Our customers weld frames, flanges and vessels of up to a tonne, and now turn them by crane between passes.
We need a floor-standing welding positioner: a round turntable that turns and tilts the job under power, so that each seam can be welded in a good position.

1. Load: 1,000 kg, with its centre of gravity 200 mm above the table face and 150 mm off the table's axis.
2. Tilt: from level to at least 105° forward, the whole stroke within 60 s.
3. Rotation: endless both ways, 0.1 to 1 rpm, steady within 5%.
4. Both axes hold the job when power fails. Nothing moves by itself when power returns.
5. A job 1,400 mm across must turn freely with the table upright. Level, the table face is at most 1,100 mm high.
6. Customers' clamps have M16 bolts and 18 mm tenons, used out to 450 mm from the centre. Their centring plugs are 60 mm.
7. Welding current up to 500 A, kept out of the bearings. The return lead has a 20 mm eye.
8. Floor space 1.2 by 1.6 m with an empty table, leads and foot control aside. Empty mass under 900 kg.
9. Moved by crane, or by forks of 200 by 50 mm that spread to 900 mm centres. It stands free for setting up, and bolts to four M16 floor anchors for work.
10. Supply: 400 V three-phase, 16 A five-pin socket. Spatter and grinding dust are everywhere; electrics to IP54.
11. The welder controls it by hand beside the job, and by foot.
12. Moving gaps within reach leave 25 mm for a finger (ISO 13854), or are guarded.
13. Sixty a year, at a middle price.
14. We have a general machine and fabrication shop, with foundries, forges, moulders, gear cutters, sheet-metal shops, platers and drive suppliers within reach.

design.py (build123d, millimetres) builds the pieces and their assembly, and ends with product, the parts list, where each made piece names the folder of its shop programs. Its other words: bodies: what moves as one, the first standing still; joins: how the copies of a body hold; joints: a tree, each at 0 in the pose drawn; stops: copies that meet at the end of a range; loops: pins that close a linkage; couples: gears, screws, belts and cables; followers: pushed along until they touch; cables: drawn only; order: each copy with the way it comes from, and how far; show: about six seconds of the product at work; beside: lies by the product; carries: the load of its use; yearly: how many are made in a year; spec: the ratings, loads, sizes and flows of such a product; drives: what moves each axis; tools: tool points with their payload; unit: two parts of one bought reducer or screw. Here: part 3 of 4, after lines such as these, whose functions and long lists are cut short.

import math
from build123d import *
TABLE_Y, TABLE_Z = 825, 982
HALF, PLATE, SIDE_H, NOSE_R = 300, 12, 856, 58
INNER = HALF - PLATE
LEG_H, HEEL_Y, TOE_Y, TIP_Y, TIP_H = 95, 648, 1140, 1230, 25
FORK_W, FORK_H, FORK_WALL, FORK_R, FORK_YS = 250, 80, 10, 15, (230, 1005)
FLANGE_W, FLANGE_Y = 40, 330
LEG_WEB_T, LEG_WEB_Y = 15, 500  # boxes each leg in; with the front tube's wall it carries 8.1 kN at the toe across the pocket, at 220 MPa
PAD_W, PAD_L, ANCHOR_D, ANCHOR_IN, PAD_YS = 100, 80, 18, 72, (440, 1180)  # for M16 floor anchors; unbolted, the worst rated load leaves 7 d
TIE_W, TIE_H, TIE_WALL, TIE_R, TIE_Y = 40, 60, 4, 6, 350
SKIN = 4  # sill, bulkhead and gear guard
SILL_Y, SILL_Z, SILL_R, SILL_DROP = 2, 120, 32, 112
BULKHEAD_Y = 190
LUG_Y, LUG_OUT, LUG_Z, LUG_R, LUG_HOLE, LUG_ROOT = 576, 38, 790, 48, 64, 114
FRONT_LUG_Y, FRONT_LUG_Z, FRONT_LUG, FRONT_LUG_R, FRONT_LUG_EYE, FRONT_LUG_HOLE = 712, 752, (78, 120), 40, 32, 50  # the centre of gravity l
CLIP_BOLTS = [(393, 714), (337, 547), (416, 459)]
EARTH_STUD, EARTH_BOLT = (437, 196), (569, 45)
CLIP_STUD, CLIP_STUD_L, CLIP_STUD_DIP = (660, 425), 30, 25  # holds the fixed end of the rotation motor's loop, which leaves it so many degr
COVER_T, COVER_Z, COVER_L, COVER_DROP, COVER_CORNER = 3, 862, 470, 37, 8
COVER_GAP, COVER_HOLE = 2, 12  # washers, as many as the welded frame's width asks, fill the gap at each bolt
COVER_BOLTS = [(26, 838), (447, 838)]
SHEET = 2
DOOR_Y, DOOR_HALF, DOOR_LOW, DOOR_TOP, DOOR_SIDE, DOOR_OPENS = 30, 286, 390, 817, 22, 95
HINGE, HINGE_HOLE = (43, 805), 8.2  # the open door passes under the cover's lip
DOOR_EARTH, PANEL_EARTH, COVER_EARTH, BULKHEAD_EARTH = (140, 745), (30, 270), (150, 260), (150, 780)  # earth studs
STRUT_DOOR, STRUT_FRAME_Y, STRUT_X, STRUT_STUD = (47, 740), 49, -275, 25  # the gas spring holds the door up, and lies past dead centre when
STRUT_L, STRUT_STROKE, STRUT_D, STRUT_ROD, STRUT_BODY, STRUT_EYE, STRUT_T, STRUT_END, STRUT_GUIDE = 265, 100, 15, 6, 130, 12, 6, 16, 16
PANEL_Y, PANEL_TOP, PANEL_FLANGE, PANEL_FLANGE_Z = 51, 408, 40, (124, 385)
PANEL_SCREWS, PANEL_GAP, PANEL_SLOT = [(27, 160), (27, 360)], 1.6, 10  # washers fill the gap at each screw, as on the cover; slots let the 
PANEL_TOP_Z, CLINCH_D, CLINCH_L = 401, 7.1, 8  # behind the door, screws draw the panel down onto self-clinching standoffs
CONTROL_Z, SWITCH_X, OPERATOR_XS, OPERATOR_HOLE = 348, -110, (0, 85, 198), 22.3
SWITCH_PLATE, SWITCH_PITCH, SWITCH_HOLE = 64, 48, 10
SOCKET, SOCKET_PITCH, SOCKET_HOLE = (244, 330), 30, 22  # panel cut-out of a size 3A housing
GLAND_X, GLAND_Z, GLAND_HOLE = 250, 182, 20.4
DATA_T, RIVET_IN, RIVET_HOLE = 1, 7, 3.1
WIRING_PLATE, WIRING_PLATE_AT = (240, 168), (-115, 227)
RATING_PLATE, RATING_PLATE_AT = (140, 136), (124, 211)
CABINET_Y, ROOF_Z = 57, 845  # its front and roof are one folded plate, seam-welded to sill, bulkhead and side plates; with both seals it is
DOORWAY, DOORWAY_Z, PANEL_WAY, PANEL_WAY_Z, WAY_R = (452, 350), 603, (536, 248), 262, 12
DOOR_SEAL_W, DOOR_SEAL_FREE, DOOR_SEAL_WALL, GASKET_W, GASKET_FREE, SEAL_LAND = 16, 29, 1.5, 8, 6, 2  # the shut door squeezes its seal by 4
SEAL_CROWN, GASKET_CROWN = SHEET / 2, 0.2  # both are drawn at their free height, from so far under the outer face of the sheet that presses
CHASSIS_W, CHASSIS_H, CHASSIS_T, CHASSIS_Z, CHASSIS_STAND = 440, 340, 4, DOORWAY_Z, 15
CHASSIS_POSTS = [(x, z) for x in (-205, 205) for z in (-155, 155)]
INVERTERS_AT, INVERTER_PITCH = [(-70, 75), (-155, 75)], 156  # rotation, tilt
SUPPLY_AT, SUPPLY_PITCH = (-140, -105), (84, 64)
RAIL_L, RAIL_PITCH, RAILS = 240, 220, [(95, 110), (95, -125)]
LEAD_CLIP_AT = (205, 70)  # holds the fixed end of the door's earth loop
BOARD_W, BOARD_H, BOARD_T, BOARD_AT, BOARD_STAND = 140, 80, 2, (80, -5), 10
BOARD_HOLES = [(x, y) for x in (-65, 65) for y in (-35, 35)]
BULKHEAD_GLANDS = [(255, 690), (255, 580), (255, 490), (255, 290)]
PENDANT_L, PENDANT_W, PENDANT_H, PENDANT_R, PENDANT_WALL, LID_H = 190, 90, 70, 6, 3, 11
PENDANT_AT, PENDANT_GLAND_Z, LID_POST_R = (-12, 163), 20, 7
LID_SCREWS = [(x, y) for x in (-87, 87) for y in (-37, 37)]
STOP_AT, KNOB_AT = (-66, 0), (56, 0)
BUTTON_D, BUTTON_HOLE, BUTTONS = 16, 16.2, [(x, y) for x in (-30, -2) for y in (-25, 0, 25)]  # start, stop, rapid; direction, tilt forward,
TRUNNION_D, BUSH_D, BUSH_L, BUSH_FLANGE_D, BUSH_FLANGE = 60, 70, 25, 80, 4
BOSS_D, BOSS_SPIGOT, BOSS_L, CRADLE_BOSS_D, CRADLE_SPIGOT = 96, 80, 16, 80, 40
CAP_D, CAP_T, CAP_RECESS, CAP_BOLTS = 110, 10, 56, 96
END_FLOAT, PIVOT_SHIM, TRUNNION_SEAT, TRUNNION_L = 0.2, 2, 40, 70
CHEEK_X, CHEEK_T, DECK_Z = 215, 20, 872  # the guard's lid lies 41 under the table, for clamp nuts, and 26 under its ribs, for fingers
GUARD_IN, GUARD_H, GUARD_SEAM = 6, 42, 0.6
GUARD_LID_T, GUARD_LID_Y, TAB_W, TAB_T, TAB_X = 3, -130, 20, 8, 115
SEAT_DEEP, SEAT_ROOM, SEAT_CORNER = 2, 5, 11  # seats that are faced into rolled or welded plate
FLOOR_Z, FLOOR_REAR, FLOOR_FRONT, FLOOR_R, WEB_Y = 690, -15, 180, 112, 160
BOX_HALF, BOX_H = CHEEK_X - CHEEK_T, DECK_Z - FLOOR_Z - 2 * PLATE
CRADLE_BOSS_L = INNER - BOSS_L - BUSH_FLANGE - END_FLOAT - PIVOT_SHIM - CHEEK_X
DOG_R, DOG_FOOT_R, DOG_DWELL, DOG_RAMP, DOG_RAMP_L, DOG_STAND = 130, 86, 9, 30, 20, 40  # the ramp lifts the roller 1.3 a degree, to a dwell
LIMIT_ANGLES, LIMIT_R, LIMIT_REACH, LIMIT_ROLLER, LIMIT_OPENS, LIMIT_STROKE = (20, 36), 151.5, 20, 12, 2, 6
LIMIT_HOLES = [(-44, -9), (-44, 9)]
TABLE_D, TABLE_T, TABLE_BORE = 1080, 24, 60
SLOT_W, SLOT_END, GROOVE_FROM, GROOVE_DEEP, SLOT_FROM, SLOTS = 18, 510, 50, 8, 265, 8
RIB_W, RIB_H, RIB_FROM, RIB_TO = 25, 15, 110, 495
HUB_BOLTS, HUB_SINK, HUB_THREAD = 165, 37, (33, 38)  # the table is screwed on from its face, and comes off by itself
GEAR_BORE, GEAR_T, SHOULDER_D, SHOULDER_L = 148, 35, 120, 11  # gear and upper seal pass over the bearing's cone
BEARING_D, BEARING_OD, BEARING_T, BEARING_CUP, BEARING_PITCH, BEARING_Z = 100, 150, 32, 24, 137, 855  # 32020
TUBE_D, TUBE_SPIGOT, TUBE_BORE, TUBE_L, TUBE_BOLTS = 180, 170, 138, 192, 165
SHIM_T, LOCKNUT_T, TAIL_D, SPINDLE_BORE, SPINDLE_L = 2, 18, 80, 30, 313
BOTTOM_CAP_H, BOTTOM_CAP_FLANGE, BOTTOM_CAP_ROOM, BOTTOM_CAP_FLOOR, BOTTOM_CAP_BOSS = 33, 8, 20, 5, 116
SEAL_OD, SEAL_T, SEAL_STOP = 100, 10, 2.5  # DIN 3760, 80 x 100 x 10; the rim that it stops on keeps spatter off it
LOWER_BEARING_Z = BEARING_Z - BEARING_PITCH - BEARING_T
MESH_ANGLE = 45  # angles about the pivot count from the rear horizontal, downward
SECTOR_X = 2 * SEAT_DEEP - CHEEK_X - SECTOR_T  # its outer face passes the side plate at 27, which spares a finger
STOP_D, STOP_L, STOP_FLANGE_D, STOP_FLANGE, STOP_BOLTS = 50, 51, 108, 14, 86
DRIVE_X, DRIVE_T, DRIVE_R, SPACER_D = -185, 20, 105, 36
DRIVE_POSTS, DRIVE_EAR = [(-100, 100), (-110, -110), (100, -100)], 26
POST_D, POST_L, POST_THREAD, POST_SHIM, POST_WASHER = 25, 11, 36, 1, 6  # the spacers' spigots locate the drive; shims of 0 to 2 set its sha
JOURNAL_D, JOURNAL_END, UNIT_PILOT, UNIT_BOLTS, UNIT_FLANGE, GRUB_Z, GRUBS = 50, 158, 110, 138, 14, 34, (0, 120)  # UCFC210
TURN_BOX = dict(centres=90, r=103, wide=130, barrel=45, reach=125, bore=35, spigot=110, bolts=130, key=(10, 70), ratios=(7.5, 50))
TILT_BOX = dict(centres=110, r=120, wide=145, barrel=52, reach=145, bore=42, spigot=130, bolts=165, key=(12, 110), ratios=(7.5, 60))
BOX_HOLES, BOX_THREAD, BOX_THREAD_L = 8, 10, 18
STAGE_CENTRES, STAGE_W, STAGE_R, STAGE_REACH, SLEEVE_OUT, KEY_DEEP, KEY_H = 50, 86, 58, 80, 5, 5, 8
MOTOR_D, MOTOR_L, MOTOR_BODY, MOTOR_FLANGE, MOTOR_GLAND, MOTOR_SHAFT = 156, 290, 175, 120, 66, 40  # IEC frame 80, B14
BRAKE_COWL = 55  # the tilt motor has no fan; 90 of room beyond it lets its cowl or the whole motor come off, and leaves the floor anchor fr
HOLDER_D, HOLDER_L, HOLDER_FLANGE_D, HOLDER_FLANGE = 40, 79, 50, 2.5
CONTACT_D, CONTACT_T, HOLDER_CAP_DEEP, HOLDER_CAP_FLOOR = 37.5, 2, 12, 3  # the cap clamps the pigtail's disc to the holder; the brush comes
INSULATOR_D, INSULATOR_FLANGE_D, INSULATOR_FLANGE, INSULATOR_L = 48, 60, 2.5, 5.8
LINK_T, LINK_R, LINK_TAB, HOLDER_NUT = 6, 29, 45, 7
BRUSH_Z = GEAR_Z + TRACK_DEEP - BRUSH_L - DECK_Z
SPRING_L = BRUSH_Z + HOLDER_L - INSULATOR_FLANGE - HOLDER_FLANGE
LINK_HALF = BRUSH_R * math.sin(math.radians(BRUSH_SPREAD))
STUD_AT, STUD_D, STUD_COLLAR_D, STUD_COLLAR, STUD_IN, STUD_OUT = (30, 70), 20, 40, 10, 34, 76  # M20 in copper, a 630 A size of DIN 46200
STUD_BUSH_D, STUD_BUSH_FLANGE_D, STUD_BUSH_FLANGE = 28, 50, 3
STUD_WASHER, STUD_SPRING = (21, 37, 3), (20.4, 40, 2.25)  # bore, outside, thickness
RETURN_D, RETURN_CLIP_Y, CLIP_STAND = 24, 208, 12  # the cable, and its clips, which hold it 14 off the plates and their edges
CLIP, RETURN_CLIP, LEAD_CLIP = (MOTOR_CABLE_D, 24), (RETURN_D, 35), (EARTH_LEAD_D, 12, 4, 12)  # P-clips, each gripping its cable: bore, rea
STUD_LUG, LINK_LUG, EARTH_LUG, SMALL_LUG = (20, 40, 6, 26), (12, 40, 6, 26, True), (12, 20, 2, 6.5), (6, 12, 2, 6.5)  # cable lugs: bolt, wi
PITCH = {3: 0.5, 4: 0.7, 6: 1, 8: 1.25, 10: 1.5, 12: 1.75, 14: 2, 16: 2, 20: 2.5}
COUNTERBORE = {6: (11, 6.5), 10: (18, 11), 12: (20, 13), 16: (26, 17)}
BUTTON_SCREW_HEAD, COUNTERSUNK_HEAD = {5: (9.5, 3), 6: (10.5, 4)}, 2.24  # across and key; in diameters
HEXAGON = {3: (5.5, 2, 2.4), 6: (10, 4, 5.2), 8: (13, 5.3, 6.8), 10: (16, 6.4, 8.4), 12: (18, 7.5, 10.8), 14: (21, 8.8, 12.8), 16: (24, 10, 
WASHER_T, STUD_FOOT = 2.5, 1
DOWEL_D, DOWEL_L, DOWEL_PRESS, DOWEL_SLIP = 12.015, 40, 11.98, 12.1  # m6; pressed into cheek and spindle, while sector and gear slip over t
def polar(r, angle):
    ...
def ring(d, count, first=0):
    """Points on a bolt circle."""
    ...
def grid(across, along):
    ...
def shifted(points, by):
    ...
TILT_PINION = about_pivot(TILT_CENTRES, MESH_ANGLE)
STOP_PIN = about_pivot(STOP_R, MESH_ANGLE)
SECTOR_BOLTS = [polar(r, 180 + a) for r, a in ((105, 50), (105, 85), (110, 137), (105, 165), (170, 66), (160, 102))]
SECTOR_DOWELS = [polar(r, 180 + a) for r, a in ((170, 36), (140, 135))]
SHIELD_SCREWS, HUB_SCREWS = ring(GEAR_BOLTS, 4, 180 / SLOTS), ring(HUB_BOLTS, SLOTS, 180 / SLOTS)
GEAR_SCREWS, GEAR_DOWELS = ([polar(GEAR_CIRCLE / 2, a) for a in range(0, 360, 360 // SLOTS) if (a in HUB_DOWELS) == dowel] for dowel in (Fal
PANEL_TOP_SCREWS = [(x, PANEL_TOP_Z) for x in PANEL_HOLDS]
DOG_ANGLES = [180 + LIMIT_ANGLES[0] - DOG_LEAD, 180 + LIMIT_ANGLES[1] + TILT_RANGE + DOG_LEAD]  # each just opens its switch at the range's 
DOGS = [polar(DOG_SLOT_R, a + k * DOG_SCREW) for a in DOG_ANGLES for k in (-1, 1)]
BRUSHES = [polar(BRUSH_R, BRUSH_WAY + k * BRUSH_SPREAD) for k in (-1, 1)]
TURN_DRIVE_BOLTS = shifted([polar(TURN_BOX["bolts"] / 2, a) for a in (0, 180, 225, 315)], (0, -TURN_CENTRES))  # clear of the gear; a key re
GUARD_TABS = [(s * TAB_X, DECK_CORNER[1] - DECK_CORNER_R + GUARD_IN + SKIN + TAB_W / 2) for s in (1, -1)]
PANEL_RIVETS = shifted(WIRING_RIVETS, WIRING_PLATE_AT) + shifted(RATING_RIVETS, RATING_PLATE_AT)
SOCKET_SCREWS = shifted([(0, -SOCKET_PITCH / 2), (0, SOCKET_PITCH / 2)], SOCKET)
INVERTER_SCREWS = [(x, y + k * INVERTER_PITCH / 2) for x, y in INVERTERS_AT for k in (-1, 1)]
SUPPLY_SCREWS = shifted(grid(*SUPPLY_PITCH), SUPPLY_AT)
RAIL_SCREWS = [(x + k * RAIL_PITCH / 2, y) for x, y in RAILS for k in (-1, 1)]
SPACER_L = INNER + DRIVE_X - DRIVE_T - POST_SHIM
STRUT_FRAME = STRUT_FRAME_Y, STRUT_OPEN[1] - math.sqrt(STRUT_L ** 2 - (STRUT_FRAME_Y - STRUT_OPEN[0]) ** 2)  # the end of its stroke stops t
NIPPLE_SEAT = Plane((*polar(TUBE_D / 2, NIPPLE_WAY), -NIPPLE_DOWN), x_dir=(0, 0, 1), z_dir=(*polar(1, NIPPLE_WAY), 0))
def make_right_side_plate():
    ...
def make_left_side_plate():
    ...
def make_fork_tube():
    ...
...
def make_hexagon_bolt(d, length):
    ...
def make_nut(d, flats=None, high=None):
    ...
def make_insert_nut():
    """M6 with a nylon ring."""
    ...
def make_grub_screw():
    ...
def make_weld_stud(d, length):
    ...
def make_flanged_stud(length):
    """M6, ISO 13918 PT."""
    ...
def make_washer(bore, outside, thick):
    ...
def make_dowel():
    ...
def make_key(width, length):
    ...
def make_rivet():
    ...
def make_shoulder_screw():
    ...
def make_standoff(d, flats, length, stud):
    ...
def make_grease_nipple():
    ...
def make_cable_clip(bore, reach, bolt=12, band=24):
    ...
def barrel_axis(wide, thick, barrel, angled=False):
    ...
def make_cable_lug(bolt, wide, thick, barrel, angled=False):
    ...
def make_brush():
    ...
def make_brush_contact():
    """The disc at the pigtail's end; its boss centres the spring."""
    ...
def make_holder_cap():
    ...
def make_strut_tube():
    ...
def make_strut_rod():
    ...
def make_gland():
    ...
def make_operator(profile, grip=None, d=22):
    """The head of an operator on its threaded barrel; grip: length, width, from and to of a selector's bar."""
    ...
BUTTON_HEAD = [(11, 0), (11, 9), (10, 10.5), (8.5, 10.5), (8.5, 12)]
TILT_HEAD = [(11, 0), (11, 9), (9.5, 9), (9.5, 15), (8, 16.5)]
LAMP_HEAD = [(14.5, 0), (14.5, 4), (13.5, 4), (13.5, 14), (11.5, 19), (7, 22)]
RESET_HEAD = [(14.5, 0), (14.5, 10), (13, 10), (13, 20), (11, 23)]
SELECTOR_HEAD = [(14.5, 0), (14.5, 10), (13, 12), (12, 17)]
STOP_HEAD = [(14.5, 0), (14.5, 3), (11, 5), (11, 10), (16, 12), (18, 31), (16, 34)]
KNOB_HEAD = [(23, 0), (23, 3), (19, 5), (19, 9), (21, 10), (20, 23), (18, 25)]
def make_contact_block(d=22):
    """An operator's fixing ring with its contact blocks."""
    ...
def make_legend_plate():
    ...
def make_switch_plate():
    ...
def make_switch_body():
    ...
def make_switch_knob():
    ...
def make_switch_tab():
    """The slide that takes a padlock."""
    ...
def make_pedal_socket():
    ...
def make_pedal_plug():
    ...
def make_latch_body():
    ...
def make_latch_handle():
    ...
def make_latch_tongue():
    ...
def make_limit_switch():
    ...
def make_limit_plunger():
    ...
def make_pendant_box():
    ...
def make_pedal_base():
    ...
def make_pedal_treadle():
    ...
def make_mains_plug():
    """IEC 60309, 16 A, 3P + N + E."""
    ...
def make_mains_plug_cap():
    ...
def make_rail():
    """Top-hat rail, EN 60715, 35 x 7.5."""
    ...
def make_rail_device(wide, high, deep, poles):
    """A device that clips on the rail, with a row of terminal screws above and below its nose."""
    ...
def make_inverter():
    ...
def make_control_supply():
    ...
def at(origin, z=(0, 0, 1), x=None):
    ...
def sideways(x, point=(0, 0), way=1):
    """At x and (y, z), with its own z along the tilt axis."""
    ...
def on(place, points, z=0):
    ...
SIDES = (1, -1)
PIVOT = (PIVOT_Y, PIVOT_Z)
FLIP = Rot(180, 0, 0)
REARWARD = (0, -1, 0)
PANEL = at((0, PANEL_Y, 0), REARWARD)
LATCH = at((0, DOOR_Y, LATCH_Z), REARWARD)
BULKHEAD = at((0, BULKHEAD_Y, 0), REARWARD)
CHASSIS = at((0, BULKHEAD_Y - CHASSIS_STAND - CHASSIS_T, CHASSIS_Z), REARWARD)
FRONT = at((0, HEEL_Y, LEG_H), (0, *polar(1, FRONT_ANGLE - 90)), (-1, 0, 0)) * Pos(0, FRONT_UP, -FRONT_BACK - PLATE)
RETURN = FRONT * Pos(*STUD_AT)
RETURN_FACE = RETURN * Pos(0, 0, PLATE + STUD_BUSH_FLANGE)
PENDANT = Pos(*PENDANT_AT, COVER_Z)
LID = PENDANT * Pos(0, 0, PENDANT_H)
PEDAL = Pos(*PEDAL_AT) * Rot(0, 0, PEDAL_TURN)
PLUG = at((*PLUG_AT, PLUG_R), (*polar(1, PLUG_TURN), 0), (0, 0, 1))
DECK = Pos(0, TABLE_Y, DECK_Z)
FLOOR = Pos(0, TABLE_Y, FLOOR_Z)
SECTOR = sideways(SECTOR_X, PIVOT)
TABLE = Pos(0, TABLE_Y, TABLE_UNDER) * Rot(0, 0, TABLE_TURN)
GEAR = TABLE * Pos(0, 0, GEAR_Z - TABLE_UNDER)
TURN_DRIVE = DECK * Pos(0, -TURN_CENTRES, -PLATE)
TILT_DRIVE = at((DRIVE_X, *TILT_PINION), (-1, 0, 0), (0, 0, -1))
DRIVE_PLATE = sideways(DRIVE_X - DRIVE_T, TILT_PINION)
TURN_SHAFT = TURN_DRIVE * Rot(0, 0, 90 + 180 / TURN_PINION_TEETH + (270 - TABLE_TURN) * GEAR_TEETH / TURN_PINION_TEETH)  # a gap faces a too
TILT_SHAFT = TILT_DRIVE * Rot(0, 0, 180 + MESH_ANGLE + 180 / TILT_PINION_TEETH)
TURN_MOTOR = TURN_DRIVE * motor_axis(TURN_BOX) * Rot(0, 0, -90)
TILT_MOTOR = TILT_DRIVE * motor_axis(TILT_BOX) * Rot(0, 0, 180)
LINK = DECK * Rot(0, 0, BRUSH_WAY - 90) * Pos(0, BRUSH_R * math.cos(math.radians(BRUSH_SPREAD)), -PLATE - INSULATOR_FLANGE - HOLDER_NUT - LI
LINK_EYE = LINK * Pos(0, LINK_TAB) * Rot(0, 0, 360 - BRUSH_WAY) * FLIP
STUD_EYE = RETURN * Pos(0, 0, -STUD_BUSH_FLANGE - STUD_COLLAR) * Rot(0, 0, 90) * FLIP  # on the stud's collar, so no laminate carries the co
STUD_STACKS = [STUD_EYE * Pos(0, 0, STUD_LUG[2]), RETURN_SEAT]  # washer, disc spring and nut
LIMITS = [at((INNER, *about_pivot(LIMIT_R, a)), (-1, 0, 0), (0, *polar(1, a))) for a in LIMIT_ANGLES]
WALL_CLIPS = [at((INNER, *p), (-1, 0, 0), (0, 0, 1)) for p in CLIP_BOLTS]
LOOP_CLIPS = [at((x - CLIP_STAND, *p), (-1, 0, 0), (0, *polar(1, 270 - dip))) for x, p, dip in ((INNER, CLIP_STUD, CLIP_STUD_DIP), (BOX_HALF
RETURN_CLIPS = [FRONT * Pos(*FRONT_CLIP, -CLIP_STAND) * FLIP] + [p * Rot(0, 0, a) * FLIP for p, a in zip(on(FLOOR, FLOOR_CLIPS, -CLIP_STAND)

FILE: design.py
DOOR_LEAD_CLIP = CHASSIS * Pos(*LEAD_CLIP_AT) * Rot(0, 0, 180)
DOG_SEATS = on(sideways(CHEEK_X, PIVOT), DOGS)
POST_ENDS = on(DRIVE_PLATE, DRIVE_POSTS, DRIVE_T) + [p * FLIP for p in on(DRIVE_PLATE, DRIVE_POSTS, -SPACER_L - POST_SHIM - PLATE)]
EARTH_EYE = at((INNER, *EARTH_STUD), (-1, 0, 0), REARWARD)
DOOR_EYE = at((DOOR_EARTH[0], DOOR_Y + SHEET + STUD_FOOT, DOOR_EARTH[1]), (0, 1, 0))
PANEL_EYE = at((PANEL_EARTH[0], PANEL_Y + SHEET + STUD_FOOT, PANEL_EARTH[1]), (0, 1, 0), (0, 0, 1))
COVER_EYE = at((*COVER_EARTH, COVER_Z - COVER_T - STUD_FOOT), (0, 0, -1))
BULKHEAD_EYE = at((BULKHEAD_EARTH[0], BULKHEAD_Y + SKIN + STUD_FOOT, BULKHEAD_EARTH[1]), (0, 1, 0))
EARTH_EYES = [DOOR_EYE, PANEL_EYE, COVER_EYE, BULKHEAD_EYE]
STRUT_STUDS = [sideways(SHEET - DOOR_HALF, STRUT_DOOR), sideways(-INNER, STRUT_FRAME)]
STRUT_SHUT = math.dist(STRUT_DOOR, STRUT_FRAME)
STRUT = at((STRUT_X, *STRUT_DOOR), (1, 0, 0), (0, STRUT_FRAME[0] - STRUT_DOOR[0], STRUT_FRAME[1] - STRUT_DOOR[1]))
PINION_BEARING = sideways(-HALF, TILT_PINION, -1)
GLANDS = on(PANEL, [(-GLAND_X, GLAND_Z), (GLAND_X, GLAND_Z)]) + on(BULKHEAD * Pos(0, 0, -SKIN) * FLIP, [(x, -z) for x, z in BULKHEAD_GLANDS]) + [PENDANT * at((-PENDANT_L / 2, 0, PENDANT_GLAND_Z), (-1, 0, 0))]
GLAND_WALLS = [SHEET] * 2 + [SKIN] * len(BULKHEAD_GLANDS) + [PENDANT_WALL]
OPERATORS = on(PANEL, [(x, CONTROL_Z) for x in OPERATOR_XS])
SWITCH = PANEL * Pos(SWITCH_X, CONTROL_Z)
UPPER_RAIL, LOWER_RAIL = on(CHASSIS, RAILS)
UPPER_BEARING = Pos(0, TABLE_Y, BEARING_Z - BEARING_T)

LOWER_BEARING = Pos(0, TABLE_Y, LOWER_BEARING_Z + BEARING_T) * FLIP
HOLDERS = on(DECK, BRUSHES, INSULATOR_FLANGE)
SPRING_SEATS = on(DECK, BRUSHES, BRUSH_Z - SPRING_L)
GRUB_SCREWS = [PINION_BEARING * Rot(0, 0, a) * Pos(JOURNAL_D / 2 + 7.99, 0, GRUB_Z) * Rot(0, 90, 0) for a in GRUBS]


def key_place(shaft, box):
    return shaft * at((box["bore"] / 2 - KEY_DEEP, 0, -box["wide"] / 2 + 15), (1, 0, 0), (0, 0, 1))


def shaft_end(shaft, box, washer=0):
    return shaft * Pos(0, 0, -box["wide"] - SLEEVE_OUT - washer) * FLIP


def copies(piece, places):
    return [place * piece for place in places]


if __name__ == "__main__":
    stator, rotor, worm, block, small_block = make_motor_stator(), make_motor_rotor(), make_reducer_input(), make_contact_block(), make_contact_block(BUTTON_D)
    assembly = Compound(children=[
        sideways(INNER) * make_right_side_plate(),  # Right side plate-1
        sideways(-HALF) * make_left_side_plate(),  # Left side plate-1
        *copies(make_fork_tube(), [Pos(0, y, FORK_H / 2) for y in FORK_YS]),  # Fork tube
        *copies(make_leg_flange(), [Pos(s * (INNER - FLANGE_W / 2), FLANGE_Y, (FORK_H + LEG_H) / 2) * Rot(0, 0, 90) for s in SIDES]),  # Leg flange
        *copies(make_leg_web(), [sideways(s * (INNER - FLANGE_W - LEG_WEB_T / 2) - LEG_WEB_T / 2) for s in SIDES]),  # Leg web
        at((0, TOE_Y, LEG_H), REARWARD) * make_front_tie(),  # Front tie-1
        *copies(make_foot_pad(), [at((s * INNER, y, 0), x=(-s, 0, 0)) for s in SIDES for y in PAD_YS]),  # Foot pad
        Pos(0, TIE_Y, COVER_Z - COVER_T - TIE_H / 2) * make_top_tie(),  # Top tie-1
        at((0, SILL_Y, SILL_Z), (0, 0, -1), (-1, 0, 0)) * make_sill(),  # Sill-1
        BULKHEAD * Pos(0, 0, -SKIN) * make_bulkhead(),  # Bulkhead-1
        at((0, CABINET_Y, 0), (0, 1, 0), (-1, 0, 0)) * make_cabinet_front(),  # Cabinet front-1
        at((0, DOOR_Y + SEAL_CROWN + DOOR_SEAL_FREE, DOORWAY_Z), REARWARD) * make_door_seal(),  # Door seal-1
        at((0, PANEL_Y + GASKET_CROWN + GASKET_FREE, PANEL_WAY_Z), REARWARD) * make_panel_gasket(),  # Panel gasket-1
        FRONT * make_front_plate(),  # Front plate-1
        *copies(make_lifting_lug(), [at((s * HALF, LUG_Y + s * PLATE / 2, LUG_Z), (0, -s, 0), (s, 0, 0)) for s in SIDES]),  # Lifting lug
        *copies(make_front_lug(), [at((s * HALF, FRONT_LUG_Y + s * PLATE / 2, FRONT_LUG_Z), (0, -s, 0), (s, 0, 0)) for s in SIDES]),  # Front lug
        *copies(make_pivot_boss(), [sideways(s * INNER, PIVOT, s) for s in SIDES]),  # Pivot boss
        *copies(make_pivot_bush(), [sideways(s * (INNER - BOSS_L), PIVOT, s) for s in SIDES]),  # Pivot bush
        *copies(make_pivot_cap(), [sideways(s * HALF, PIVOT, s) for s in SIDES]),  # Pivot cap
        *copies(make_cap_screw(6, 12), [p for s in SIDES for p in on(sideways(s * HALF, PIVOT, s), ring(CAP_BOLTS, 4, 45), CAP_T - COUNTERBORE[6][1])]),  # Pivot cap screw
        *copies(make_grease_nipple(), [sideways(s * (HALF + CAP_T - 5), PIVOT, s) for s in SIDES] + [DECK * Location(NIPPLE_SEAT)]),  # Grease nipple
        at((0, 0, COVER_Z), (0, 0, -1), (-1, 0, 0)) * make_top_cover(),  # Top cover-1
        *copies(make_washer(10.5, 20, COVER_GAP), [sideways(s * x, p, s) for s in SIDES for x in (HALF, HALF + COVER_GAP + COVER_T) for p in COVER_BOLTS]),  # Cover washer
        *copies(make_hexagon_bolt(10, 20), [sideways(s * (HALF + 2 * COVER_GAP + COVER_T), p, s) for s in SIDES for p in COVER_BOLTS]),  # Cover bolt
        at((0, DOOR_Y, 0), (0, 1, 0), (-1, 0, 0)) * make_door(),  # Door-1
        *copies(make_shoulder_screw(), [sideways(s * INNER, HINGE, -s) for s in SIDES]),  # Door pivot
        *copies(make_flanged_stud(STRUT_STUD), STRUT_STUDS),  # Gas spring stud
        STRUT_STUDS[0] * Pos(0, 0, STUD_FOOT) * make_washer(6.2, 10, STRUT_X - STRUT_T / 2 + DOOR_HALF - SHEET - STUD_FOOT),  # Short sleeve-1
        STRUT_STUDS[1] * Pos(0, 0, STUD_FOOT) * make_washer(6.2, 10, STRUT_X - STRUT_T / 2 + INNER - STUD_FOOT),  # Long sleeve-1
        STRUT * make_strut_tube(),  # Gas spring tube-1
        STRUT * Pos(STRUT_SHUT - STRUT_L, 0) * make_strut_rod(),  # Gas spring rod-1
        *copies(make_insert_nut(), [sideways(STRUT_X + STRUT_T / 2 + 0.3, p) for p in (STRUT_DOOR, STRUT_FRAME)]),  # Gas spring nut
        LATCH * make_latch_body(),  # Latch body-1
        LATCH * Pos(0, 0, -SHEET) * FLIP * make_nut(22, 27, 5),  # Latch nut-1
        LATCH * make_latch_handle(),  # Latch handle-1
        LATCH * make_latch_tongue(),  # Latch tongue-1
        PANEL * Pos(0, 0, -SHEET) * make_control_panel(),  # Control panel-1
        *copies(make_washer(6.4, 12, PANEL_GAP), [sideways(s * INNER, p, -s) for s in SIDES for p in PANEL_SCREWS]),  # Panel washer
        *copies(make_button_screw(6, 14), [sideways(s * (INNER - PANEL_GAP - SHEET), p, -s) for s in SIDES for p in PANEL_SCREWS]),  # Panel screw
        *copies(make_washer(5, CLINCH_D, CLINCH_L), on(PANEL, PANEL_TOP_SCREWS, -SHEET - CLINCH_L)),  # Panel standoff
        *copies(make_button_screw(5, 10), on(PANEL, PANEL_TOP_SCREWS)),  # Panel top screw
        PANEL * Pos(*WIRING_PLATE_AT) * make_wiring_plate(),  # Wiring plate-1
        PANEL * Pos(*RATING_PLATE_AT) * make_rating_plate(),  # Rating plate-1
        *copies(make_rivet(), on(PANEL, PANEL_RIVETS, DATA_T)),  # Rivet
        SWITCH * make_switch_plate(),  # Main switch plate-1
        SWITCH * make_switch_body(),  # Main switch body-1
        SWITCH * make_switch_knob(),  # Main switch knob-1
        SWITCH * make_switch_tab(),  # Main switch lock-1
        *copies(make_cap_screw(4, 16), on(SWITCH, grid(SWITCH_PITCH, SWITCH_PITCH), 4)),  # Main switch screw
        *copies(make_legend_plate(), OPERATORS),  # Legend plate
        OPERATORS[0] * Pos(0, 0, DATA_T) * make_operator(LAMP_HEAD),  # Fault lamp-1
        OPERATORS[1] * Pos(0, 0, DATA_T) * make_operator(RESET_HEAD),  # Reset button-1
        OPERATORS[2] * Pos(0, 0, DATA_T) * make_operator(SELECTOR_HEAD, (30, 8, 12, 28)),  # Mode selector-1
        OPERATORS[0] * Pos(0, 0, -SHEET) * block,  # Fault lamp block-1
        OPERATORS[1] * Pos(0, 0, -SHEET) * block,  # Reset button block-1
        OPERATORS[2] * Pos(0, 0, -SHEET) * block,  # Mode selector block-1
        PANEL * Pos(*SOCKET) * make_pedal_socket(),  # Pedal socket-1
        PANEL * Pos(*SOCKET) * make_pedal_plug(),  # Pedal plug-1
        *copies(make_cap_screw(3, 8), on(PANEL, SOCKET_SCREWS, 3)),  # Socket screw
        *copies(make_nut(3), [p * FLIP for p in on(PANEL, SOCKET_SCREWS, -SHEET)]),  # Socket nut
        *copies(make_gland(), GLANDS),  # Gland
        *copies(make_nut(20, 26, 5), [p * Pos(0, 0, -wall) * FLIP for p, wall in zip(GLANDS, GLAND_WALLS)]),  # Gland nut
        *copies(make_standoff(6, 10, CHASSIS_STAND, 10), on(CHASSIS, CHASSIS_POSTS, -CHASSIS_STAND - CHASSIS_T)),  # Plate standoff
        *copies(make_nut(6), [p * FLIP for p in on(CHASSIS, CHASSIS_POSTS, -CHASSIS_STAND - CHASSIS_T - SKIN)]),  # Standoff nut
        CHASSIS * Pos(0, 0, -CHASSIS_T) * make_mounting_plate(),  # Mounting plate-1
        *copies(make_cap_screw(6, 12), on(CHASSIS, CHASSIS_POSTS)),  # Plate screw
        CHASSIS * Pos(*INVERTERS_AT[0]) * make_inverter(),  # Inverter-1
        CHASSIS * Pos(*INVERTERS_AT[1]) * make_inverter(),  # Tilt inverter-1
        CHASSIS * Pos(*SUPPLY_AT) * make_control_supply(),  # Control supply-1
        *copies(make_rail(), [UPPER_RAIL, LOWER_RAIL]),  # Rail
        *copies(make_cap_screw(4, 8), on(CHASSIS, INVERTER_SCREWS + SUPPLY_SCREWS, 3) + on(CHASSIS, RAIL_SCREWS, 1) + on(CHASSIS, [LEAD_CLIP_AT], 2)),  # Device screw
        DOOR_LEAD_CLIP * make_cable_clip(*LEAD_CLIP),  # Lead clip-1
        UPPER_RAIL * Pos(-70, 0) * make_rail_device(54, 85, 72, 3),  # Circuit breaker-1
        *copies(make_rail_device(45, 78, 86, 4), on(UPPER_RAIL, [(-10, 0), (45, 0)])),  # Contactor
        LOWER_RAIL * make_rail_device(192, 50, 48, 24),  # Terminal row-1
        *copies(make_standoff(3, 5.5, BOARD_STAND, 6), on(CHASSIS * Pos(*BOARD_AT), BOARD_HOLES)),  # Board standoff
        CHASSIS * Pos(*BOARD_AT, BOARD_STAND) * make_relay_board(),  # Relay board-1
        *copies(make_cap_screw(3, 6), on(CHASSIS * Pos(*BOARD_AT), BOARD_HOLES, BOARD_STAND + BOARD_T)),  # Board screw
        PENDANT * make_pendant_box(),  # Pendant box-1
        LID * Pos(0, 0, -LID_H) * make_pendant_lid(),  # Pendant lid-1
        *copies(make_countersunk_screw(4, 20), on(LID, LID_SCREWS)),  # Lid screw
        LID * Pos(*STOP_AT) * make_operator(STOP_HEAD),  # Emergency stop-1
        LID * Pos(*STOP_AT, -PENDANT_WALL) * block,  # Emergency stop block-1
        LID * Pos(*KNOB_AT) * make_operator(KNOB_HEAD),  # Speed knob-1
        LID * Pos(*KNOB_AT, -PENDANT_WALL) * block,  # Speed potentiometer-1
        *copies(make_operator(BUTTON_HEAD, d=BUTTON_D), on(LID, BUTTONS[:3])),  # Push button
        *copies(small_block, on(LID, BUTTONS[:3], -PENDANT_WALL)),  # Push button block
        LID * Pos(*BUTTONS[3]) * make_operator(BUTTON_HEAD, d=BUTTON_D),  # Direction button-1
        LID * Pos(*BUTTONS[3], -PENDANT_WALL) * small_block,  # Direction button block-1
        *copies(make_operator(TILT_HEAD, d=BUTTON_D), on(LID, BUTTONS[4:])),  # Tilt button
        *copies(small_block, on(LID, BUTTONS[4:], -PENDANT_WALL)),  # Tilt button block
        PEDAL * make_pedal_base(),  # Pedal base-1
        PEDAL * make_pedal_treadle(),  # Pedal treadle-1
        PLUG * make_mains_plug(),  # Mains plug-1
        PLUG * make_mains_plug_cap(),  # Mains plug cap-1
        *copies(make_limit_switch(), LIMITS),  # Limit switch
        *copies(make_limit_plunger(), [LIMITS[0] * Pos(-LIMIT_OPENS, 0), LIMITS[1]]),  # Limit plunger
        *copies(make_cap_screw(4, 40), [p for place in LIMITS for p in on(place, LIMIT_HOLES, 34)]),  # Limit switch screw
        *copies(make_cable_clip(*CLIP), WALL_CLIPS + LOOP_CLIPS),  # Cable clip
        *copies(make_cable_clip(*RETURN_CLIP), RETURN_CLIPS),  # Return clip
        *copies(make_washer(13, 24, CLIP_STAND), [p * Pos(0, 0, -CLIP_STAND) for p in RETURN_CLIPS + LOOP_CLIPS]),  # Clip spacer
        *copies(make_hexagon_bolt(12, 25), [p * Pos(0, 0, 2) for p in RETURN_CLIPS]),  # Return clip bolt
        *copies(make_hexagon_bolt(12, 30), [sideways(HALF, p) for p in CLIP_BOLTS + [EARTH_STUD]]),  # Side bolt
        *copies(make_nut(12), [p * Pos(0, 0, 2) for p in WALL_CLIPS + LOOP_CLIPS[:1]] + [EARTH_EYE * Pos(0, 0, EARTH_LUG[2])]),  # Nut
        LOOP_CLIPS[0] * Pos(0, 0, -CLIP_STAND) * make_weld_stud(12, CLIP_STUD_L),  # Clip stud-1
        STUD_EYE * make_cable_lug(*STUD_LUG),  # Stud lug-1
        LINK_EYE * make_cable_lug(*LINK_LUG),  # Link lug-1
        EARTH_EYE * make_cable_lug(*EARTH_LUG),  # Frame earth lug-1
        *copies(make_flanged_stud(10), [p * Pos(0, 0, -STUD_FOOT) for p in EARTH_EYES]),  # Earth stud
        *copies(make_cable_lug(*SMALL_LUG), EARTH_EYES),  # Earth lug
        *copies(make_nut(6), [p * Pos(0, 0, SMALL_LUG[2]) for p in EARTH_EYES]),  # Earth nut
        sideways(HALF, EARTH_BOLT) * make_washer(13, 24, WASHER_T),  # Washer-1
        sideways(HALF + WASHER_T, EARTH_BOLT) * make_hexagon_bolt(12, 16),  # Earthing bolt-1
        RETURN * Pos(0, 0, -STUD_BUSH_FLANGE) * make_return_stud(),  # Return stud-1
        *copies(make_washer(*STUD_WASHER), STUD_STACKS + [RETURN_FACE]),  # Stud washer
        *copies(make_washer(*STUD_SPRING), [p * Pos(0, 0, STUD_WASHER[2]) for p in STUD_STACKS]),  # Stud disc spring
        *copies(make_nut(STUD_D), [p * Pos(0, 0, STUD_WASHER[2] + STUD_SPRING[2]) for p in STUD_STACKS] + [RETURN_FACE * Pos(0, 0, STUD_WASHER[2])]),  # Stud nut
        *copies(make_stud_insulator(), [RETURN * Pos(0, 0, PLATE), RETURN * FLIP]),  # Stud insulator
        DRIVE_PLATE * make_drive_plate(),  # Drive plate-1
        *copies(make_drive_spacer(), on(DRIVE_PLATE, DRIVE_POSTS, -SPACER_L)),  # Drive spacer
        *copies(make_washer(POST_D + 0.1, 35, POST_SHIM), on(DRIVE_PLATE, DRIVE_POSTS, -SPACER_L - POST_SHIM)),  # Drive shim
        *copies(make_washer(17, 40, POST_WASHER), POST_ENDS),  # Spacer washer
        *copies(make_hexagon_bolt(16, 40), [p * Pos(0, 0, POST_WASHER) for p in POST_ENDS]),  # Spacer bolt
        *copies(make_cap_screw(BOX_THREAD, 25), on(TILT_DRIVE, ring(TILT_BOX["bolts"], BOX_HOLES), DRIVE_T - COUNTERBORE[BOX_THREAD][1])),  # Tilt drive screw
        TILT_DRIVE * make_reducer_case(TILT_BOX),  # Tilt reducer case-1
        TILT_SHAFT * make_reducer_wheel(TILT_BOX),  # Tilt reducer wheel-1
        TILT_DRIVE * make_reducer_worm(TILT_BOX),  # Tilt reducer worm-1
        TILT_MOTOR * worm,  # Tilt reducer input-1
        TILT_MOTOR * stator,  # Tilt motor stator-1
        TILT_MOTOR * rotor,  # Tilt motor rotor-1
        TILT_MOTOR * make_motor_cowl(MOTOR_BODY + BRAKE_COWL, False),  # Tilt motor cowl-1
        TILT_MOTOR * make_motor_brake(),  # Tilt motor brake-1
        TILT_SHAFT * make_tilt_pinion(),  # Tilt pinion-1
        key_place(TILT_SHAFT, TILT_BOX) * make_key(*TILT_BOX["key"]),  # Tilt key-1
        shaft_end(TILT_SHAFT, TILT_BOX) * make_washer(17.5, 56, 5),  # Tilt end washer-1
        shaft_end(TILT_SHAFT, TILT_BOX, 5) * make_hexagon_bolt(16, 35),  # Tilt end bolt-1
        PINION_BEARING * make_unit_housing(),  # Pinion bearing housing-1
        PINION_BEARING * make_unit_ring(),  # Pinion bearing ring-1
        *copies(make_grub_screw(), GRUB_SCREWS),  # Grub screw
        *copies(make_hexagon_bolt(14, 30), on(PINION_BEARING, ring(UNIT_BOLTS, 4, 45), UNIT_FLANGE)),  # Pinion bearing bolt
        sideways(-INNER, TILT_PINION) * Rot(0, 0, MESH_ANGLE - 90) * make_pinion_shroud(),  # Pinion shroud-1
        sideways(-HALF, STOP_PIN, -1) * make_stop_pin(),  # Stop pin-1
        *copies(make_cap_screw(10, 25), on(sideways(-HALF, STOP_PIN, -1), ring(STOP_BOLTS, 4, 45), STOP_FLANGE)),  # Stop pin screw
        DECK * Pos(0, 0, -PLATE) * make_deck(),  # Deck-1
        DECK * make_gear_guard(),  # Gear guard-1
        *copies(make_guard_tab(), on(DECK, GUARD_TABS, GUARD_H - TAB_T / 2)),  # Guard tab
        DECK * Pos(0, 0, GUARD_H) * make_guard_lid(),  # Guard lid-1
        *copies(make_countersunk_screw(4, 10), on(DECK, GUARD_TABS, GUARD_H + GUARD_LID_T)),  # Guard screw
        DECK * make_bearing_tube(),  # Bearing tube-1
        sideways(BOX_HALF, PIVOT) * make_right_cheek(),  # Right cheek-1
        sideways(-CHEEK_X, PIVOT) * make_left_cheek(),  # Left cheek-1
        FLOOR * make_cradle_floor(),  # Cradle floor-1
        FLOOR * at((0, WEB_Y + PLATE, PLATE + BOX_H / 2), REARWARD) * make_cradle_web(),  # Cradle web-1
        *copies(make_cradle_rib(), [FLOOR * at((s * TUBE_D / 2, s * PLATE / 2, PLATE + BOX_H / 2), (0, -s, 0), (s, 0, 0)) for s in SIDES]),  # Cradle rib
        *copies(make_cradle_boss(), [sideways(s * CHEEK_X, PIVOT, s) for s in SIDES]),  # Cradle boss
        *copies(make_washer(TRUNNION_D + 0.1, 75, PIVOT_SHIM), [sideways(s * (CHEEK_X + CRADLE_BOSS_L), PIVOT, s) for s in SIDES]),  # Pivot shim
        *copies(make_trunnion(), [sideways(s * (CHEEK_X + CRADLE_BOSS_L - TRUNNION_SEAT), PIVOT, s) for s in SIDES]),  # Trunnion
        *copies(make_cap_screw(16, 90), [sideways(s * (CHEEK_X + CRADLE_BOSS_L - TRUNNION_SEAT + TRUNNION_L - COUNTERBORE[16][1]), PIVOT, s) for s in SIDES]),  # Trunnion screw
        SECTOR * make_tilt_sector(),  # Tilt sector-1
        *copies(make_cap_screw(16, 50), [p * FLIP for p in on(SECTOR, SECTOR_BOLTS, COUNTERBORE[16][1])]),  # Sector screw
        *copies(make_dowel(), on(SECTOR, SECTOR_DOWELS, -BOX_HALF - SECTOR_X - DOWEL_L) + on(GEAR, GEAR_DOWELS, GEAR_T - SEAT_DEEP - DOWEL_L / 2)),  # Dowel
        *copies(make_washer(8.4, 16, DOG_STAND), DOG_SEATS),  # Dog spacer
        *copies(make_trip_dog(), [sideways(CHEEK_X + DOG_STAND, PIVOT) * Rot(0, 0, a) for a in DOG_ANGLES]),  # Trip dog
        *copies(make_washer(8.4, 16, 1.6), [p * Pos(0, 0, DOG_STAND + PLATE) for p in DOG_SEATS]),  # Dog washer
        *copies(make_hexagon_bolt(8, 70), [p * Pos(0, 0, DOG_STAND + PLATE + 1.6) for p in DOG_SEATS]),  # Dog screw
        *copies(make_bearing_cup(), [UPPER_BEARING, LOWER_BEARING]),  # Bearing cup
        *copies(make_bearing_cone(), [UPPER_BEARING, LOWER_BEARING]),  # Bearing cone
        DECK * make_spindle_seal(),  # Spindle seal-1
        DECK * Pos(0, 0, -TUBE_L) * make_bottom_cap(),  # Bottom cap-1
        DECK * Pos(0, 0, SEAL_STOP - TUBE_L - BOTTOM_CAP_H) * make_tail_seal(),  # Tail seal-1
        *copies(make_cap_screw(6, 20), [p * FLIP for p in on(DECK, ring(TUBE_BOLTS, 4, 45), -TUBE_L - BOTTOM_CAP_FLANGE)]),  # Bottom cap screw
        TURN_DRIVE * make_reducer_case(TURN_BOX),  # Rotation reducer case-1
        TURN_SHAFT * make_reducer_wheel(TURN_BOX),  # Rotation reducer wheel-1

        TURN_DRIVE * make_reducer_worm(TURN_BOX),  # Rotation reducer worm-1
        TURN_MOTOR * worm,  # Rotation reducer input-1
        TURN_MOTOR * stator,  # Rotation motor stator-1
        TURN_MOTOR * rotor,  # Rotation motor rotor-1
        TURN_MOTOR * make_motor_cowl(MOTOR_L, True),  # Rotation motor cowl-1
        TURN_MOTOR * make_motor_fan(),  # Rotation motor fan-1
        *copies(make_cap_screw(BOX_THREAD, 25), on(DECK, TURN_DRIVE_BOLTS)),  # Rotation drive screw
        TURN_SHAFT * make_rotation_pinion(),  # Rotation pinion-1
        key_place(TURN_SHAFT, TURN_BOX) * make_key(*TURN_BOX["key"]),  # Rotation key-1
        shaft_end(TURN_SHAFT, TURN_BOX) * make_washer(13.5, 44, 4),  # Rotation end washer-1
        shaft_end(TURN_SHAFT, TURN_BOX, 4) * make_hexagon_bolt(12, 25),  # Rotation end bolt-1
        *copies(make_brush_insulator(), on(DECK, BRUSHES) + [p * FLIP for p in on(DECK, BRUSHES, -PLATE)]),  # Brush insulator
        *copies(make_brush_holder(), HOLDERS),  # Brush holder
        *copies(make_brush_spring(), SPRING_SEATS),  # Brush spring
        *copies(make_brush_contact(), SPRING_SEATS),  # Brush contact
        *copies(make_holder_cap(), [p * Pos(0, 0, -CONTACT_T) for p in SPRING_SEATS]),  # Holder cap
        *copies(make_brush(), on(DECK, BRUSHES, BRUSH_Z)),  # Brush
        LINK * make_brush_link(),  # Brush link-1
        *copies(make_nut(HOLDER_D, 48, HOLDER_NUT), [p for z in (LINK_T, -HOLDER_NUT) for p in on(LINK, [(LINK_HALF, 0), (-LINK_HALF, 0)], z)]),  # Holder nut
        LINK * Pos(0, LINK_TAB, LINK_T) * make_hexagon_bolt(12, 30),  # Link bolt-1
        LINK_EYE * Pos(0, 0, LINK_LUG[2]) * make_nut(12),  # Link nut-1
        LOOP_CLIPS[1] * Pos(0, 0, 2) * make_hexagon_bolt(12, 30),  # Clip bolt-1
        TABLE * make_table(),  # Table-1
        *copies(make_table_rib(), [TABLE * Rot(0, 0, 360 * k / SLOTS) * Pos(0, 0, -RIB_H / 2) for k in range(SLOTS)]),  # Table rib
        TABLE * make_spindle(),  # Spindle-1
        GEAR * make_table_gear(),  # Table gear-1
        GEAR * Pos(0, 0, GEAR_T) * make_gear_shield(),  # Gear shield-1
        *copies(make_countersunk_screw(16, 50), on(TABLE, HUB_SCREWS, TABLE_T - (HUB_SINK - COUNTERSUNK_HEAD * 16) / 2)),  # Hub screw
        *copies(make_cap_screw(12, 60), on(TABLE, GEAR_SCREWS, SEAT_DEEP - COUNTERBORE[12][1])),  # Gear screw
        *copies(make_hexagon_bolt(12, 16), on(GEAR, SHIELD_SCREWS, GEAR_T + GUARD_LID_T)),  # Shield screw
        Pos(0, TABLE_Y, LOWER_BEARING_Z - SHIM_T) * make_washer(BEARING_D + 0.1, 120, SHIM_T),  # Spindle washer-1
        Pos(0, TABLE_Y, LOWER_BEARING_Z - SHIM_T - LOCKNUT_T) * make_locknut(),  # Spindle locknut-1
    ])


# ================================================================ product
BLUE, DARK, MOTOR_PAINT, BLACK, ZINC = "#1450ae paint", "#22262e paint", "#343c48 paint", "black plastic", "zinc steel"
S235, S355, C45, DC01, FREE = "mild steel S235", "structural steel S355", "steel C45", "steel DC01", "free-cutting steel 11SMnPb30"
TILT_UNIT = "self-locking double worm reducer 050/110, 450:1, with unventilated IEC 80 brake motor 1.1 kW S3, 400 V, 1400 rpm, brake 8 N m"
TURN_UNIT = "self-locking double worm reducer 050/090, 375:1, with IEC 80 motor 0.75 kW, 400 V, 1400 rpm, forced cooling"
MAIN_SWITCH = "main switch 25 A, 400 V, 3-pole, for panel mounting, with earth terminal and terminal shrouds"
SWITCH_FRONT = "padlockable main switch drive with detents, plate 64 x 64"
T_HANDLE = "lockable T-handle cam latch for a 22 mm hole, with adjustable grip"
PEDAL_CONNECTOR = "industrial connector size 3A, 4-pole, 10 A, panel socket and angled plug"
FOOT_SWITCH = "foot switch, momentary, 10 A 250 V, 94 x 200"
LIMIT_SWITCH = "roller plunger limit switch, 1 NC, 6 A 250 V, positive opening at 2 mm, travel 6 mm"
TAPER_BEARING = "taper roller bearing 32020, 100 x 150 x 32"
BEARING_UNIT = "piloted round flange bearing, size 210, for a 50 mm shaft, spigot 110"
GLAND = "polyamide cable gland M20 x 1.5 with lock nut, grips 7 to 13 mm"
GAS_SPRING = "end-damped gas spring 6/15 with flat eyes, 265 long, stroke 100, 200 N"
BRUSH = "copper-graphite welding brush 32 x 40, 300 A, with pigtail and contact disc"
CEE_PLUG = "mains plug IEC 60309, 16 A, 400 V, 3P + N + E"


def thread(d, pitch, start, end, male=False, point=(0, 0)):
    return {"male": male, "d": d, "pitch": pitch, "from": [*point, start], "to": [*point, end]}


def made(material, finish, *names):
    return {name: {"folder": name.lower().replace(" ", "_"), "material": material, "finish": finish} for name in names}


def bought(name, material, finish, grams, *threads):
    return {"bought": name, "material": material, "finish": finish, "grams": grams, **({"threads": list(threads)} if threads else {})}


def operator(head, block, name, finish, d=22):
    pitch, grams = (1.5, (20, 35)) if d > BUTTON_D else (1, (8, 12))
    return {head: bought(name, "pa6", finish, grams[0], thread(d, pitch, 0, -14, True)), block: bought(name, "pa6", BLACK, grams[1], thread(d, pitch, 0, -13))}


def geared_motor(axis, unit, box, case, wheel, worm, stator):
    return {f"{axis} reducer case": bought(unit, "cast iron" if box is TILT_BOX else "aluminium", MOTOR_PAINT, case, *[thread(BOX_THREAD, PITCH[BOX_THREAD], 0, -BOX_THREAD_L, point=p) for p in ring(box["bolts"], BOX_HOLES)]),
            f"{axis} reducer wheel": bought(unit, "bronze on a steel hollow shaft", "bronze", wheel), f"{axis} reducer worm": bought(unit, "case-hardened steel", "steel", worm),
            f"{axis} motor stator": bought(unit, "aluminium", MOTOR_PAINT, stator), f"{axis} motor rotor": bought(unit, "steel", "steel", 2900), f"{axis} motor cowl": bought(unit, "mild steel", "black paint", 500),
            f"{axis} reducer input": bought(unit, "case-hardened steel", "steel", 400)}


def named(piece, first, last=None):
    """Copies first to last of a piece; with one number, the first so many."""
    return [f"{piece}-{k}" for k in (range(first, last + 1) if last else range(1, first + 1))]


def point(place, x=0, y=0, z=0):
    return list((place * Pos(x, y, z)).position)


def way(place, x=0, y=0, z=1):
    return list((place * Pos(x, y, z)).position - place.position)


def put(names, source=None, travel=None):
    step = {"put": [names] if isinstance(names, str) else names}
    if source and isinstance(source[0], (list, tuple)):
        return {**step, "path": source}
    return {**step, "from": source, "travel": travel} if source else step


def group(name, *steps):
    return {"group": name, "steps": list(steps)}


def earthed(k, source):
    return [put(f"Earth {part}-{k}", source, 50) for part in ("stud", "lug", "nut")]


def hinge(name, base, place, **more):
    return {"name": name, "type": "hinge", "on": base, "moves": name, "at": point(place), "axis": way(place), **more}


def lead(d, finish, *stations):
    """A cable through (body, point) or (body, point, direction) stations; where none is given, it runs on from the last to the next."""
    spots = [Vector(*s[1]) for s in stations]
    turn = lambda k: sum(((b - a).normalized() for a, b in zip(spots[max(k - 1, 0):k + 1], spots[max(k - 1, 0) + 1:k + 2])), Vector()).normalized()
    return {"d": d, "finish": finish, "through": [[s[0], list(s[1]), list(s[2]) if len(s) > 2 else list(turn(k))] for k, s in enumerate(stations)]}


def fixed(*points):
    return [("frame", p) for p in points]


def through(place, start, end, body="frame", axis=2):
    """Two stations on one of a place's axes."""
    step = [float(k == axis) for k in range(3)]
    return [(body, point(place, *[v * s for v in step]), way(place, *[math.copysign(v, end - start) for v in step])) for s in (start, end)]


def clipped(place, sign, body="frame", clip=CLIP):
    return through(place * Pos(clip[1], 0, clip[0] / 2 + 1.5), -14 * sign, 14 * sign, body, 1)


def coil(centre, r, d, first, turns, sense):
    """A lead coiled on the floor."""
    angles = [first + sense * 60 * k for k in range(round(turns * 6) + 1)]
    return [("frame", (*shifted([polar(r - 2.2 * k + 9 * math.sin(0.8 * k), a)], centre)[0], d / 2 + d * k / 9), (*polar(1, a + sense * 90), 0)) for k, a in enumerate(angles)]


def moving(*points):
    return [("tilt", p) for p in points]


def wired(*points):
    """Stations on the mounting plate, as (x, y, height)."""
    return fixed(*[point(CHASSIS, *p) for p in points])


def terminal(k):
    """Leaving the terminal row downward at its pole k."""
    x, y = RAILS[1][0] - 100 + 8 * k, RAILS[1][1] - 25
    return [("frame", point(CHASSIS, x, y + 4, 20), BELOW), ("frame", point(CHASSIS, x, y - 12, 20), BELOW)]


def back(stations):
    """The same stations, passed the other way."""
    return [(*s[:2], *[[-v for v in d] for d in s[2:]]) for s in stations[::-1]]


def crimped(place, lug, body="frame"):
    """Leaving a cable lug's barrel."""
    return through(place * Location(barrel_axis(*lug[1:])), lug[3], 2.5 * lug[3], body)


def entry(motor, side, body):
    """Into a motor's terminal box."""
    return through(motor * Pos(0, -100, -100), side * (MOTOR_GLAND + 15), side * (MOTOR_GLAND - 2), body, 0)


RIGHT, LEFT, AHEAD, ABOVE, BELOW = (1, 0, 0), (-1, 0, 0), (0, 1, 0), (0, 0, 1), (0, 0, -1)
INSIDE_RIGHT = [(-60, 0, 0), (0, 0, 200), (0, 900, 0)]  # the way out from the right side plate's inner face
INSIDE_LEFT, CABINET_TOP = [(100, 0, 0), (0, 900, 0)], [(24, 0, 0), (0, 0, 400)]
SIDE_PLATES = ["Right side plate-1", "Left side plate-1"]
CHEEKS = ["Right cheek-1", "Left cheek-1"]
RAIL_DEVICES = ["Circuit breaker-1", *named("Contactor", 2)]
PENDANT_HEADS = [*named("Push button", 3), "Direction button-1", *named("Tilt button", 2)]
TILT_PARTS, TURN_PARTS = ([f"{axis} {part}-1" for part in ("reducer case", "reducer wheel", "reducer worm", "reducer input", "motor stator", "motor rotor", "motor cowl", last)] for axis, last in (("Tilt", "motor brake"), ("Rotation", "motor fan")))
RUBBER, GREY, GREEN, EARTH, POWER, CONTROL = "black rubber", "#70747a rubber", "#24483c rubber", "#9ab028 plastic", "black plastic", "#2848b0 plastic"

product = {
    "name": "Welding positioner, 1000 kg",
    "yearly": 60,
    "pieces": {
        **made(S355, BLUE, "Right side plate", "Left side plate", "Fork tube", "Leg flange", "Leg web"),
        **made(S235, BLUE, "Foot pad", "Top tie", "Front tie", "Sill", "Bulkhead", "Cabinet front", "Front plate", "Lifting lug", "Front lug", "Drive plate", "Pinion shroud"),
        **made(S235, DARK, "Deck", "Gear guard", "Guard tab", "Guard lid", "Gear shield", "Right cheek", "Left cheek", "Cradle floor", "Cradle web", "Cradle rib"),
        **made(S355, BLUE, "Pivot boss"), **made(S355, DARK, "Cradle boss", "Bearing tube"), **made(S355, "steel", "Table"), **made(S235, "steel", "Table rib"),
        **made(DC01, BLUE, "Top cover", "Door", "Control panel"), **made("galvanised steel DX51D", ZINC, "Mounting plate"),
        **made("aluminium 5052-H32", "aluminium", "Wiring plate"), **made("aluminium 5052-H32", "#2c2c30 paint", "Rating plate"), **made("aluminium 6061-T6", "#9fb0b4 paint", "Pendant lid"),
        **made(S355, "blackened steel", "Pivot cap", "Bottom cap"), **made(FREE, ZINC, "Drive spacer"), **made(S355, ZINC, "Trip dog"),
        **made(C45, "steel", "Trunnion", "Spindle", "Table gear", "Tilt sector"), **made(C45, "blackened steel", "Stop pin"), **made("alloy steel 42CrMo4", "steel", "Tilt pinion", "Rotation pinion"),
        **made("phosphor bronze", "bronze", "Pivot bush"), **made("brass C360", "brass", "Brush holder"), **made("copper", "copper", "Brush link", "Return stud"),
        **made("phenolic laminate", "#6b3d1e plastic", "Brush insulator", "Stud insulator"), **made("spring steel", "steel", "Brush spring"), **made("FR4", "green", "Relay board"),
        **{name: {"bought": size} for name, size in {
            "Pivot cap screw": "ISO4762 M6x12", "Cover bolt": "ISO4017 M10x20", "Cover washer": "ISO7089 M10", "Panel screw": "ISO7380 M6x14", "Rivet": "RIVET 3x3", "Main switch screw": "ISO4762 M4x16", "Socket screw": "ISO4762 M3x8",
            "Socket nut": "ISO4032 M3", "Panel washer": "ISO7089 M6", "Dog washer": "ISO7089 M8", "Return clip bolt": "ISO4017 M12x25", "Standoff nut": "ISO4032 M6", "Gas spring nut": "ISO7040 M6", "Guard screw": "ISO10642 M4x10",
            "Plate screw": "ISO4762 M6x12", "Device screw": "ISO4762 M4x8", "Board screw": "ISO4762 M3x6", "Lid screw": "ISO10642 M4x20", "Limit switch screw": "ISO4762 M4x40", "Nut": "ISO4032 M12",
            "Washer": "ISO7089 M12", "Earthing bolt": "ISO4017 M12x16", "Spacer bolt": "ISO4017 M16x40", "Tilt drive screw": "ISO4762 M10x25", "Tilt end bolt": "ISO4017 M16x35",
            "Pinion bearing bolt": "ISO4017 M14x30", "Stop pin screw": "ISO4762 M10x25", "Trunnion screw": "ISO4762 M16x90", "Sector screw": "ISO4762 M16x50",
            "Dog screw": "ISO4017 M8x70", "Bottom cap screw": "ISO4762 M6x20", "Rotation drive screw": "ISO4762 M10x25", "Rotation end bolt": "ISO4017 M12x25", "Link bolt": "ISO4017 M12x30", "Link nut": "ISO4032 M12",
            "Grub screw": "ISO4026 M8x8", "Earth nut": "ISO4032 M6", "Clip bolt": "ISO4017 M12x30", "Gear screw": "ISO4762 M12x60", "Shield screw": "ISO4017 M12x16",
            "Panel standoff": "STANDOFF M5x8", "Panel top screw": "ISO7380 M5x10"}.items()},
        "Hub screw": bought("countersunk socket screw M16 x 50, ISO 10642, 10.9", "alloy steel 10.9", "blackened steel", 100, thread(16, PITCH[16], -10, -50, True)),
        "Side bolt": {"bought": "ISO4017 M12x30", "finish": "blackened steel"},
        "Dowel": bought("hardened dowel pin 12 m6 x 40, steel, ISO 8734", "bearing steel 100Cr6", "ground steel", 35),
        "Drive shim": bought("shim rings DIN 988, 25 x 35, stacked to 1 mm", "spring steel", "steel", 4), "Spacer washer": bought("thick washer DIN 7349 M16, 17 x 40 x 6", "steel", ZINC, 48),
        "Dog spacer": bought("steel spacer 8.4 x 16 x 40", "steel", ZINC, 46), "Clip spacer": bought("steel spacer 13 x 24 x 12", "steel", ZINC, 30),
        "Door seal": bought("self-adhesive hollow EPDM door seal 16 x 29, joined to a ring", "rubber EPDM", RUBBER, 290),
        "Panel gasket": bought("self-adhesive closed-cell EPDM foam strip 8 x 6", "foam EPDM", RUBBER, 10),
        "Stud washer": bought("brass washer DIN 125, 21 x 37 x 3", "brass", "brass", 18), "Stud nut": bought("brass hexagon nut DIN 934, M20", "brass", "brass", 66, thread(STUD_D, PITCH[STUD_D], 0, HEXAGON[STUD_D][2])),
        "Stud disc spring": bought("conical spring washer for M20, 40 x 2.25, 8 kN when flat", "spring steel", "blackened steel", 16),  # drawn flat
        "Pivot shim": bought("shim rings DIN 988, 60 x 75, stacked to 2 mm", "spring steel", "steel", 25),
        "Gas spring tube": bought(GAS_SPRING, S235, "black paint", 70), "Gas spring rod": bought(GAS_SPRING, "steel C35", "chrome", 36),
        "Gas spring stud": bought("threaded welding stud M6 x 25", S235, "copper", 5, thread(6, 1, STUD_FOOT, STRUT_STUD, True)),
        "Short sleeve": bought("steel spacer 6.2 x 10 x 5", "steel", ZINC, 2), "Long sleeve": bought("steel spacer 6.2 x 10 x 9", "steel", ZINC, 4),
        **geared_motor("Tilt", TILT_UNIT, TILT_BOX, 27000, 8000, 3000, 8000), "Tilt motor brake": bought(TILT_UNIT, "steel", "blackened steel", 1600),
        **geared_motor("Rotation", TURN_UNIT, TURN_BOX, 9500, 4800, 2400, 6000), "Rotation motor fan": bought(TURN_UNIT, "pa6", BLACK, 900),
        "Bearing cup": bought(TAPER_BEARING, "bearing steel 100Cr6", "ground steel", 520), "Bearing cone": bought(TAPER_BEARING, "bearing steel 100Cr6", "ground steel", 1380),
        "Spindle seal": bought("V-ring seal V-150L, free bore 135, for shafts of 145 to 155, nbr", "rubber NBR", "black rubber", 15),
        "Tail seal": bought("rotary shaft seal 80 x 100 x 10, type A, nbr", "rubber NBR", "black rubber", 62),
        "Spindle washer": bought("support washer DIN 988, 100 x 120 x 2", "spring steel", "steel", 55),
        "Spindle locknut": bought("self-locking bearing locknut KMK 20, M100 x 2", "steel", "steel", 700, thread(BEARING_D, 2, 0, LOCKNUT_T)),
        "Pinion bearing housing": bought(BEARING_UNIT, "cast iron", "green paint", 2000),
        "Pinion bearing ring": bought(BEARING_UNIT, "bearing steel 100Cr6", "bright steel", 460,
                                      *[{"male": False, "d": 8, "pitch": 1.25, "from": [*polar(31.5, a), GRUB_Z], "to": [*polar(JOURNAL_D / 2, a), GRUB_Z]} for a in GRUBS]),
        "Tilt key": bought("parallel key DIN6885 A 12 x 8 x 110", "steel C45", "bright steel", 81), "Rotation key": bought("parallel key DIN6885 A 10 x 8 x 70", "steel C45", "bright steel", 43),
        "Tilt end washer": bought("large washer DIN 440 R M16", "steel", ZINC, 87), "Rotation end washer": bought("large washer DIN 440 R M12", "steel", ZINC, 43),
        "Grease nipple": bought("cone-head lubricating nipple M6 x 1", "steel", ZINC, 3, thread(6, 1, 0, -5.5, True)),
        "Door pivot": bought("shoulder screw 8 x 10, M6, ISO 7379, 12.9", "alloy steel 12.9", "blackened steel", 12, thread(6, 1, 0, -11, True)),
        "Latch body": bought(T_HANDLE, "zinc", "chrome", 70, thread(22, 1.5, 0, -14, True)), "Latch nut": bought(T_HANDLE, "steel", ZINC, 10, thread(22, 1.5, 0, 5)),
        "Latch handle": bought(T_HANDLE, "zinc", "chrome", 110), "Latch tongue": bought(T_HANDLE, "steel", ZINC, 17),
        "Main switch plate": bought(SWITCH_FRONT, "abs", "#c4c6c8 plastic", 25), "Main switch knob": bought(SWITCH_FRONT, "pa6", BLACK, 25), "Main switch lock": bought(SWITCH_FRONT, "pa6", "#d8281e plastic", 3),
        "Main switch body": bought(MAIN_SWITCH, "pa6", BLACK, 160, *[thread(4, 0.7, -SHEET, -14, point=p) for p in grid(SWITCH_PITCH, SWITCH_PITCH)]),
        "Legend plate": bought("legend plate for a 22 mm operator, 28 x 46", "aluminium", "aluminium", 2),
        **operator("Fault lamp", "Fault lamp block", "signal lamp 22 mm, LED, 24 V, red", "#c81820 plastic"),
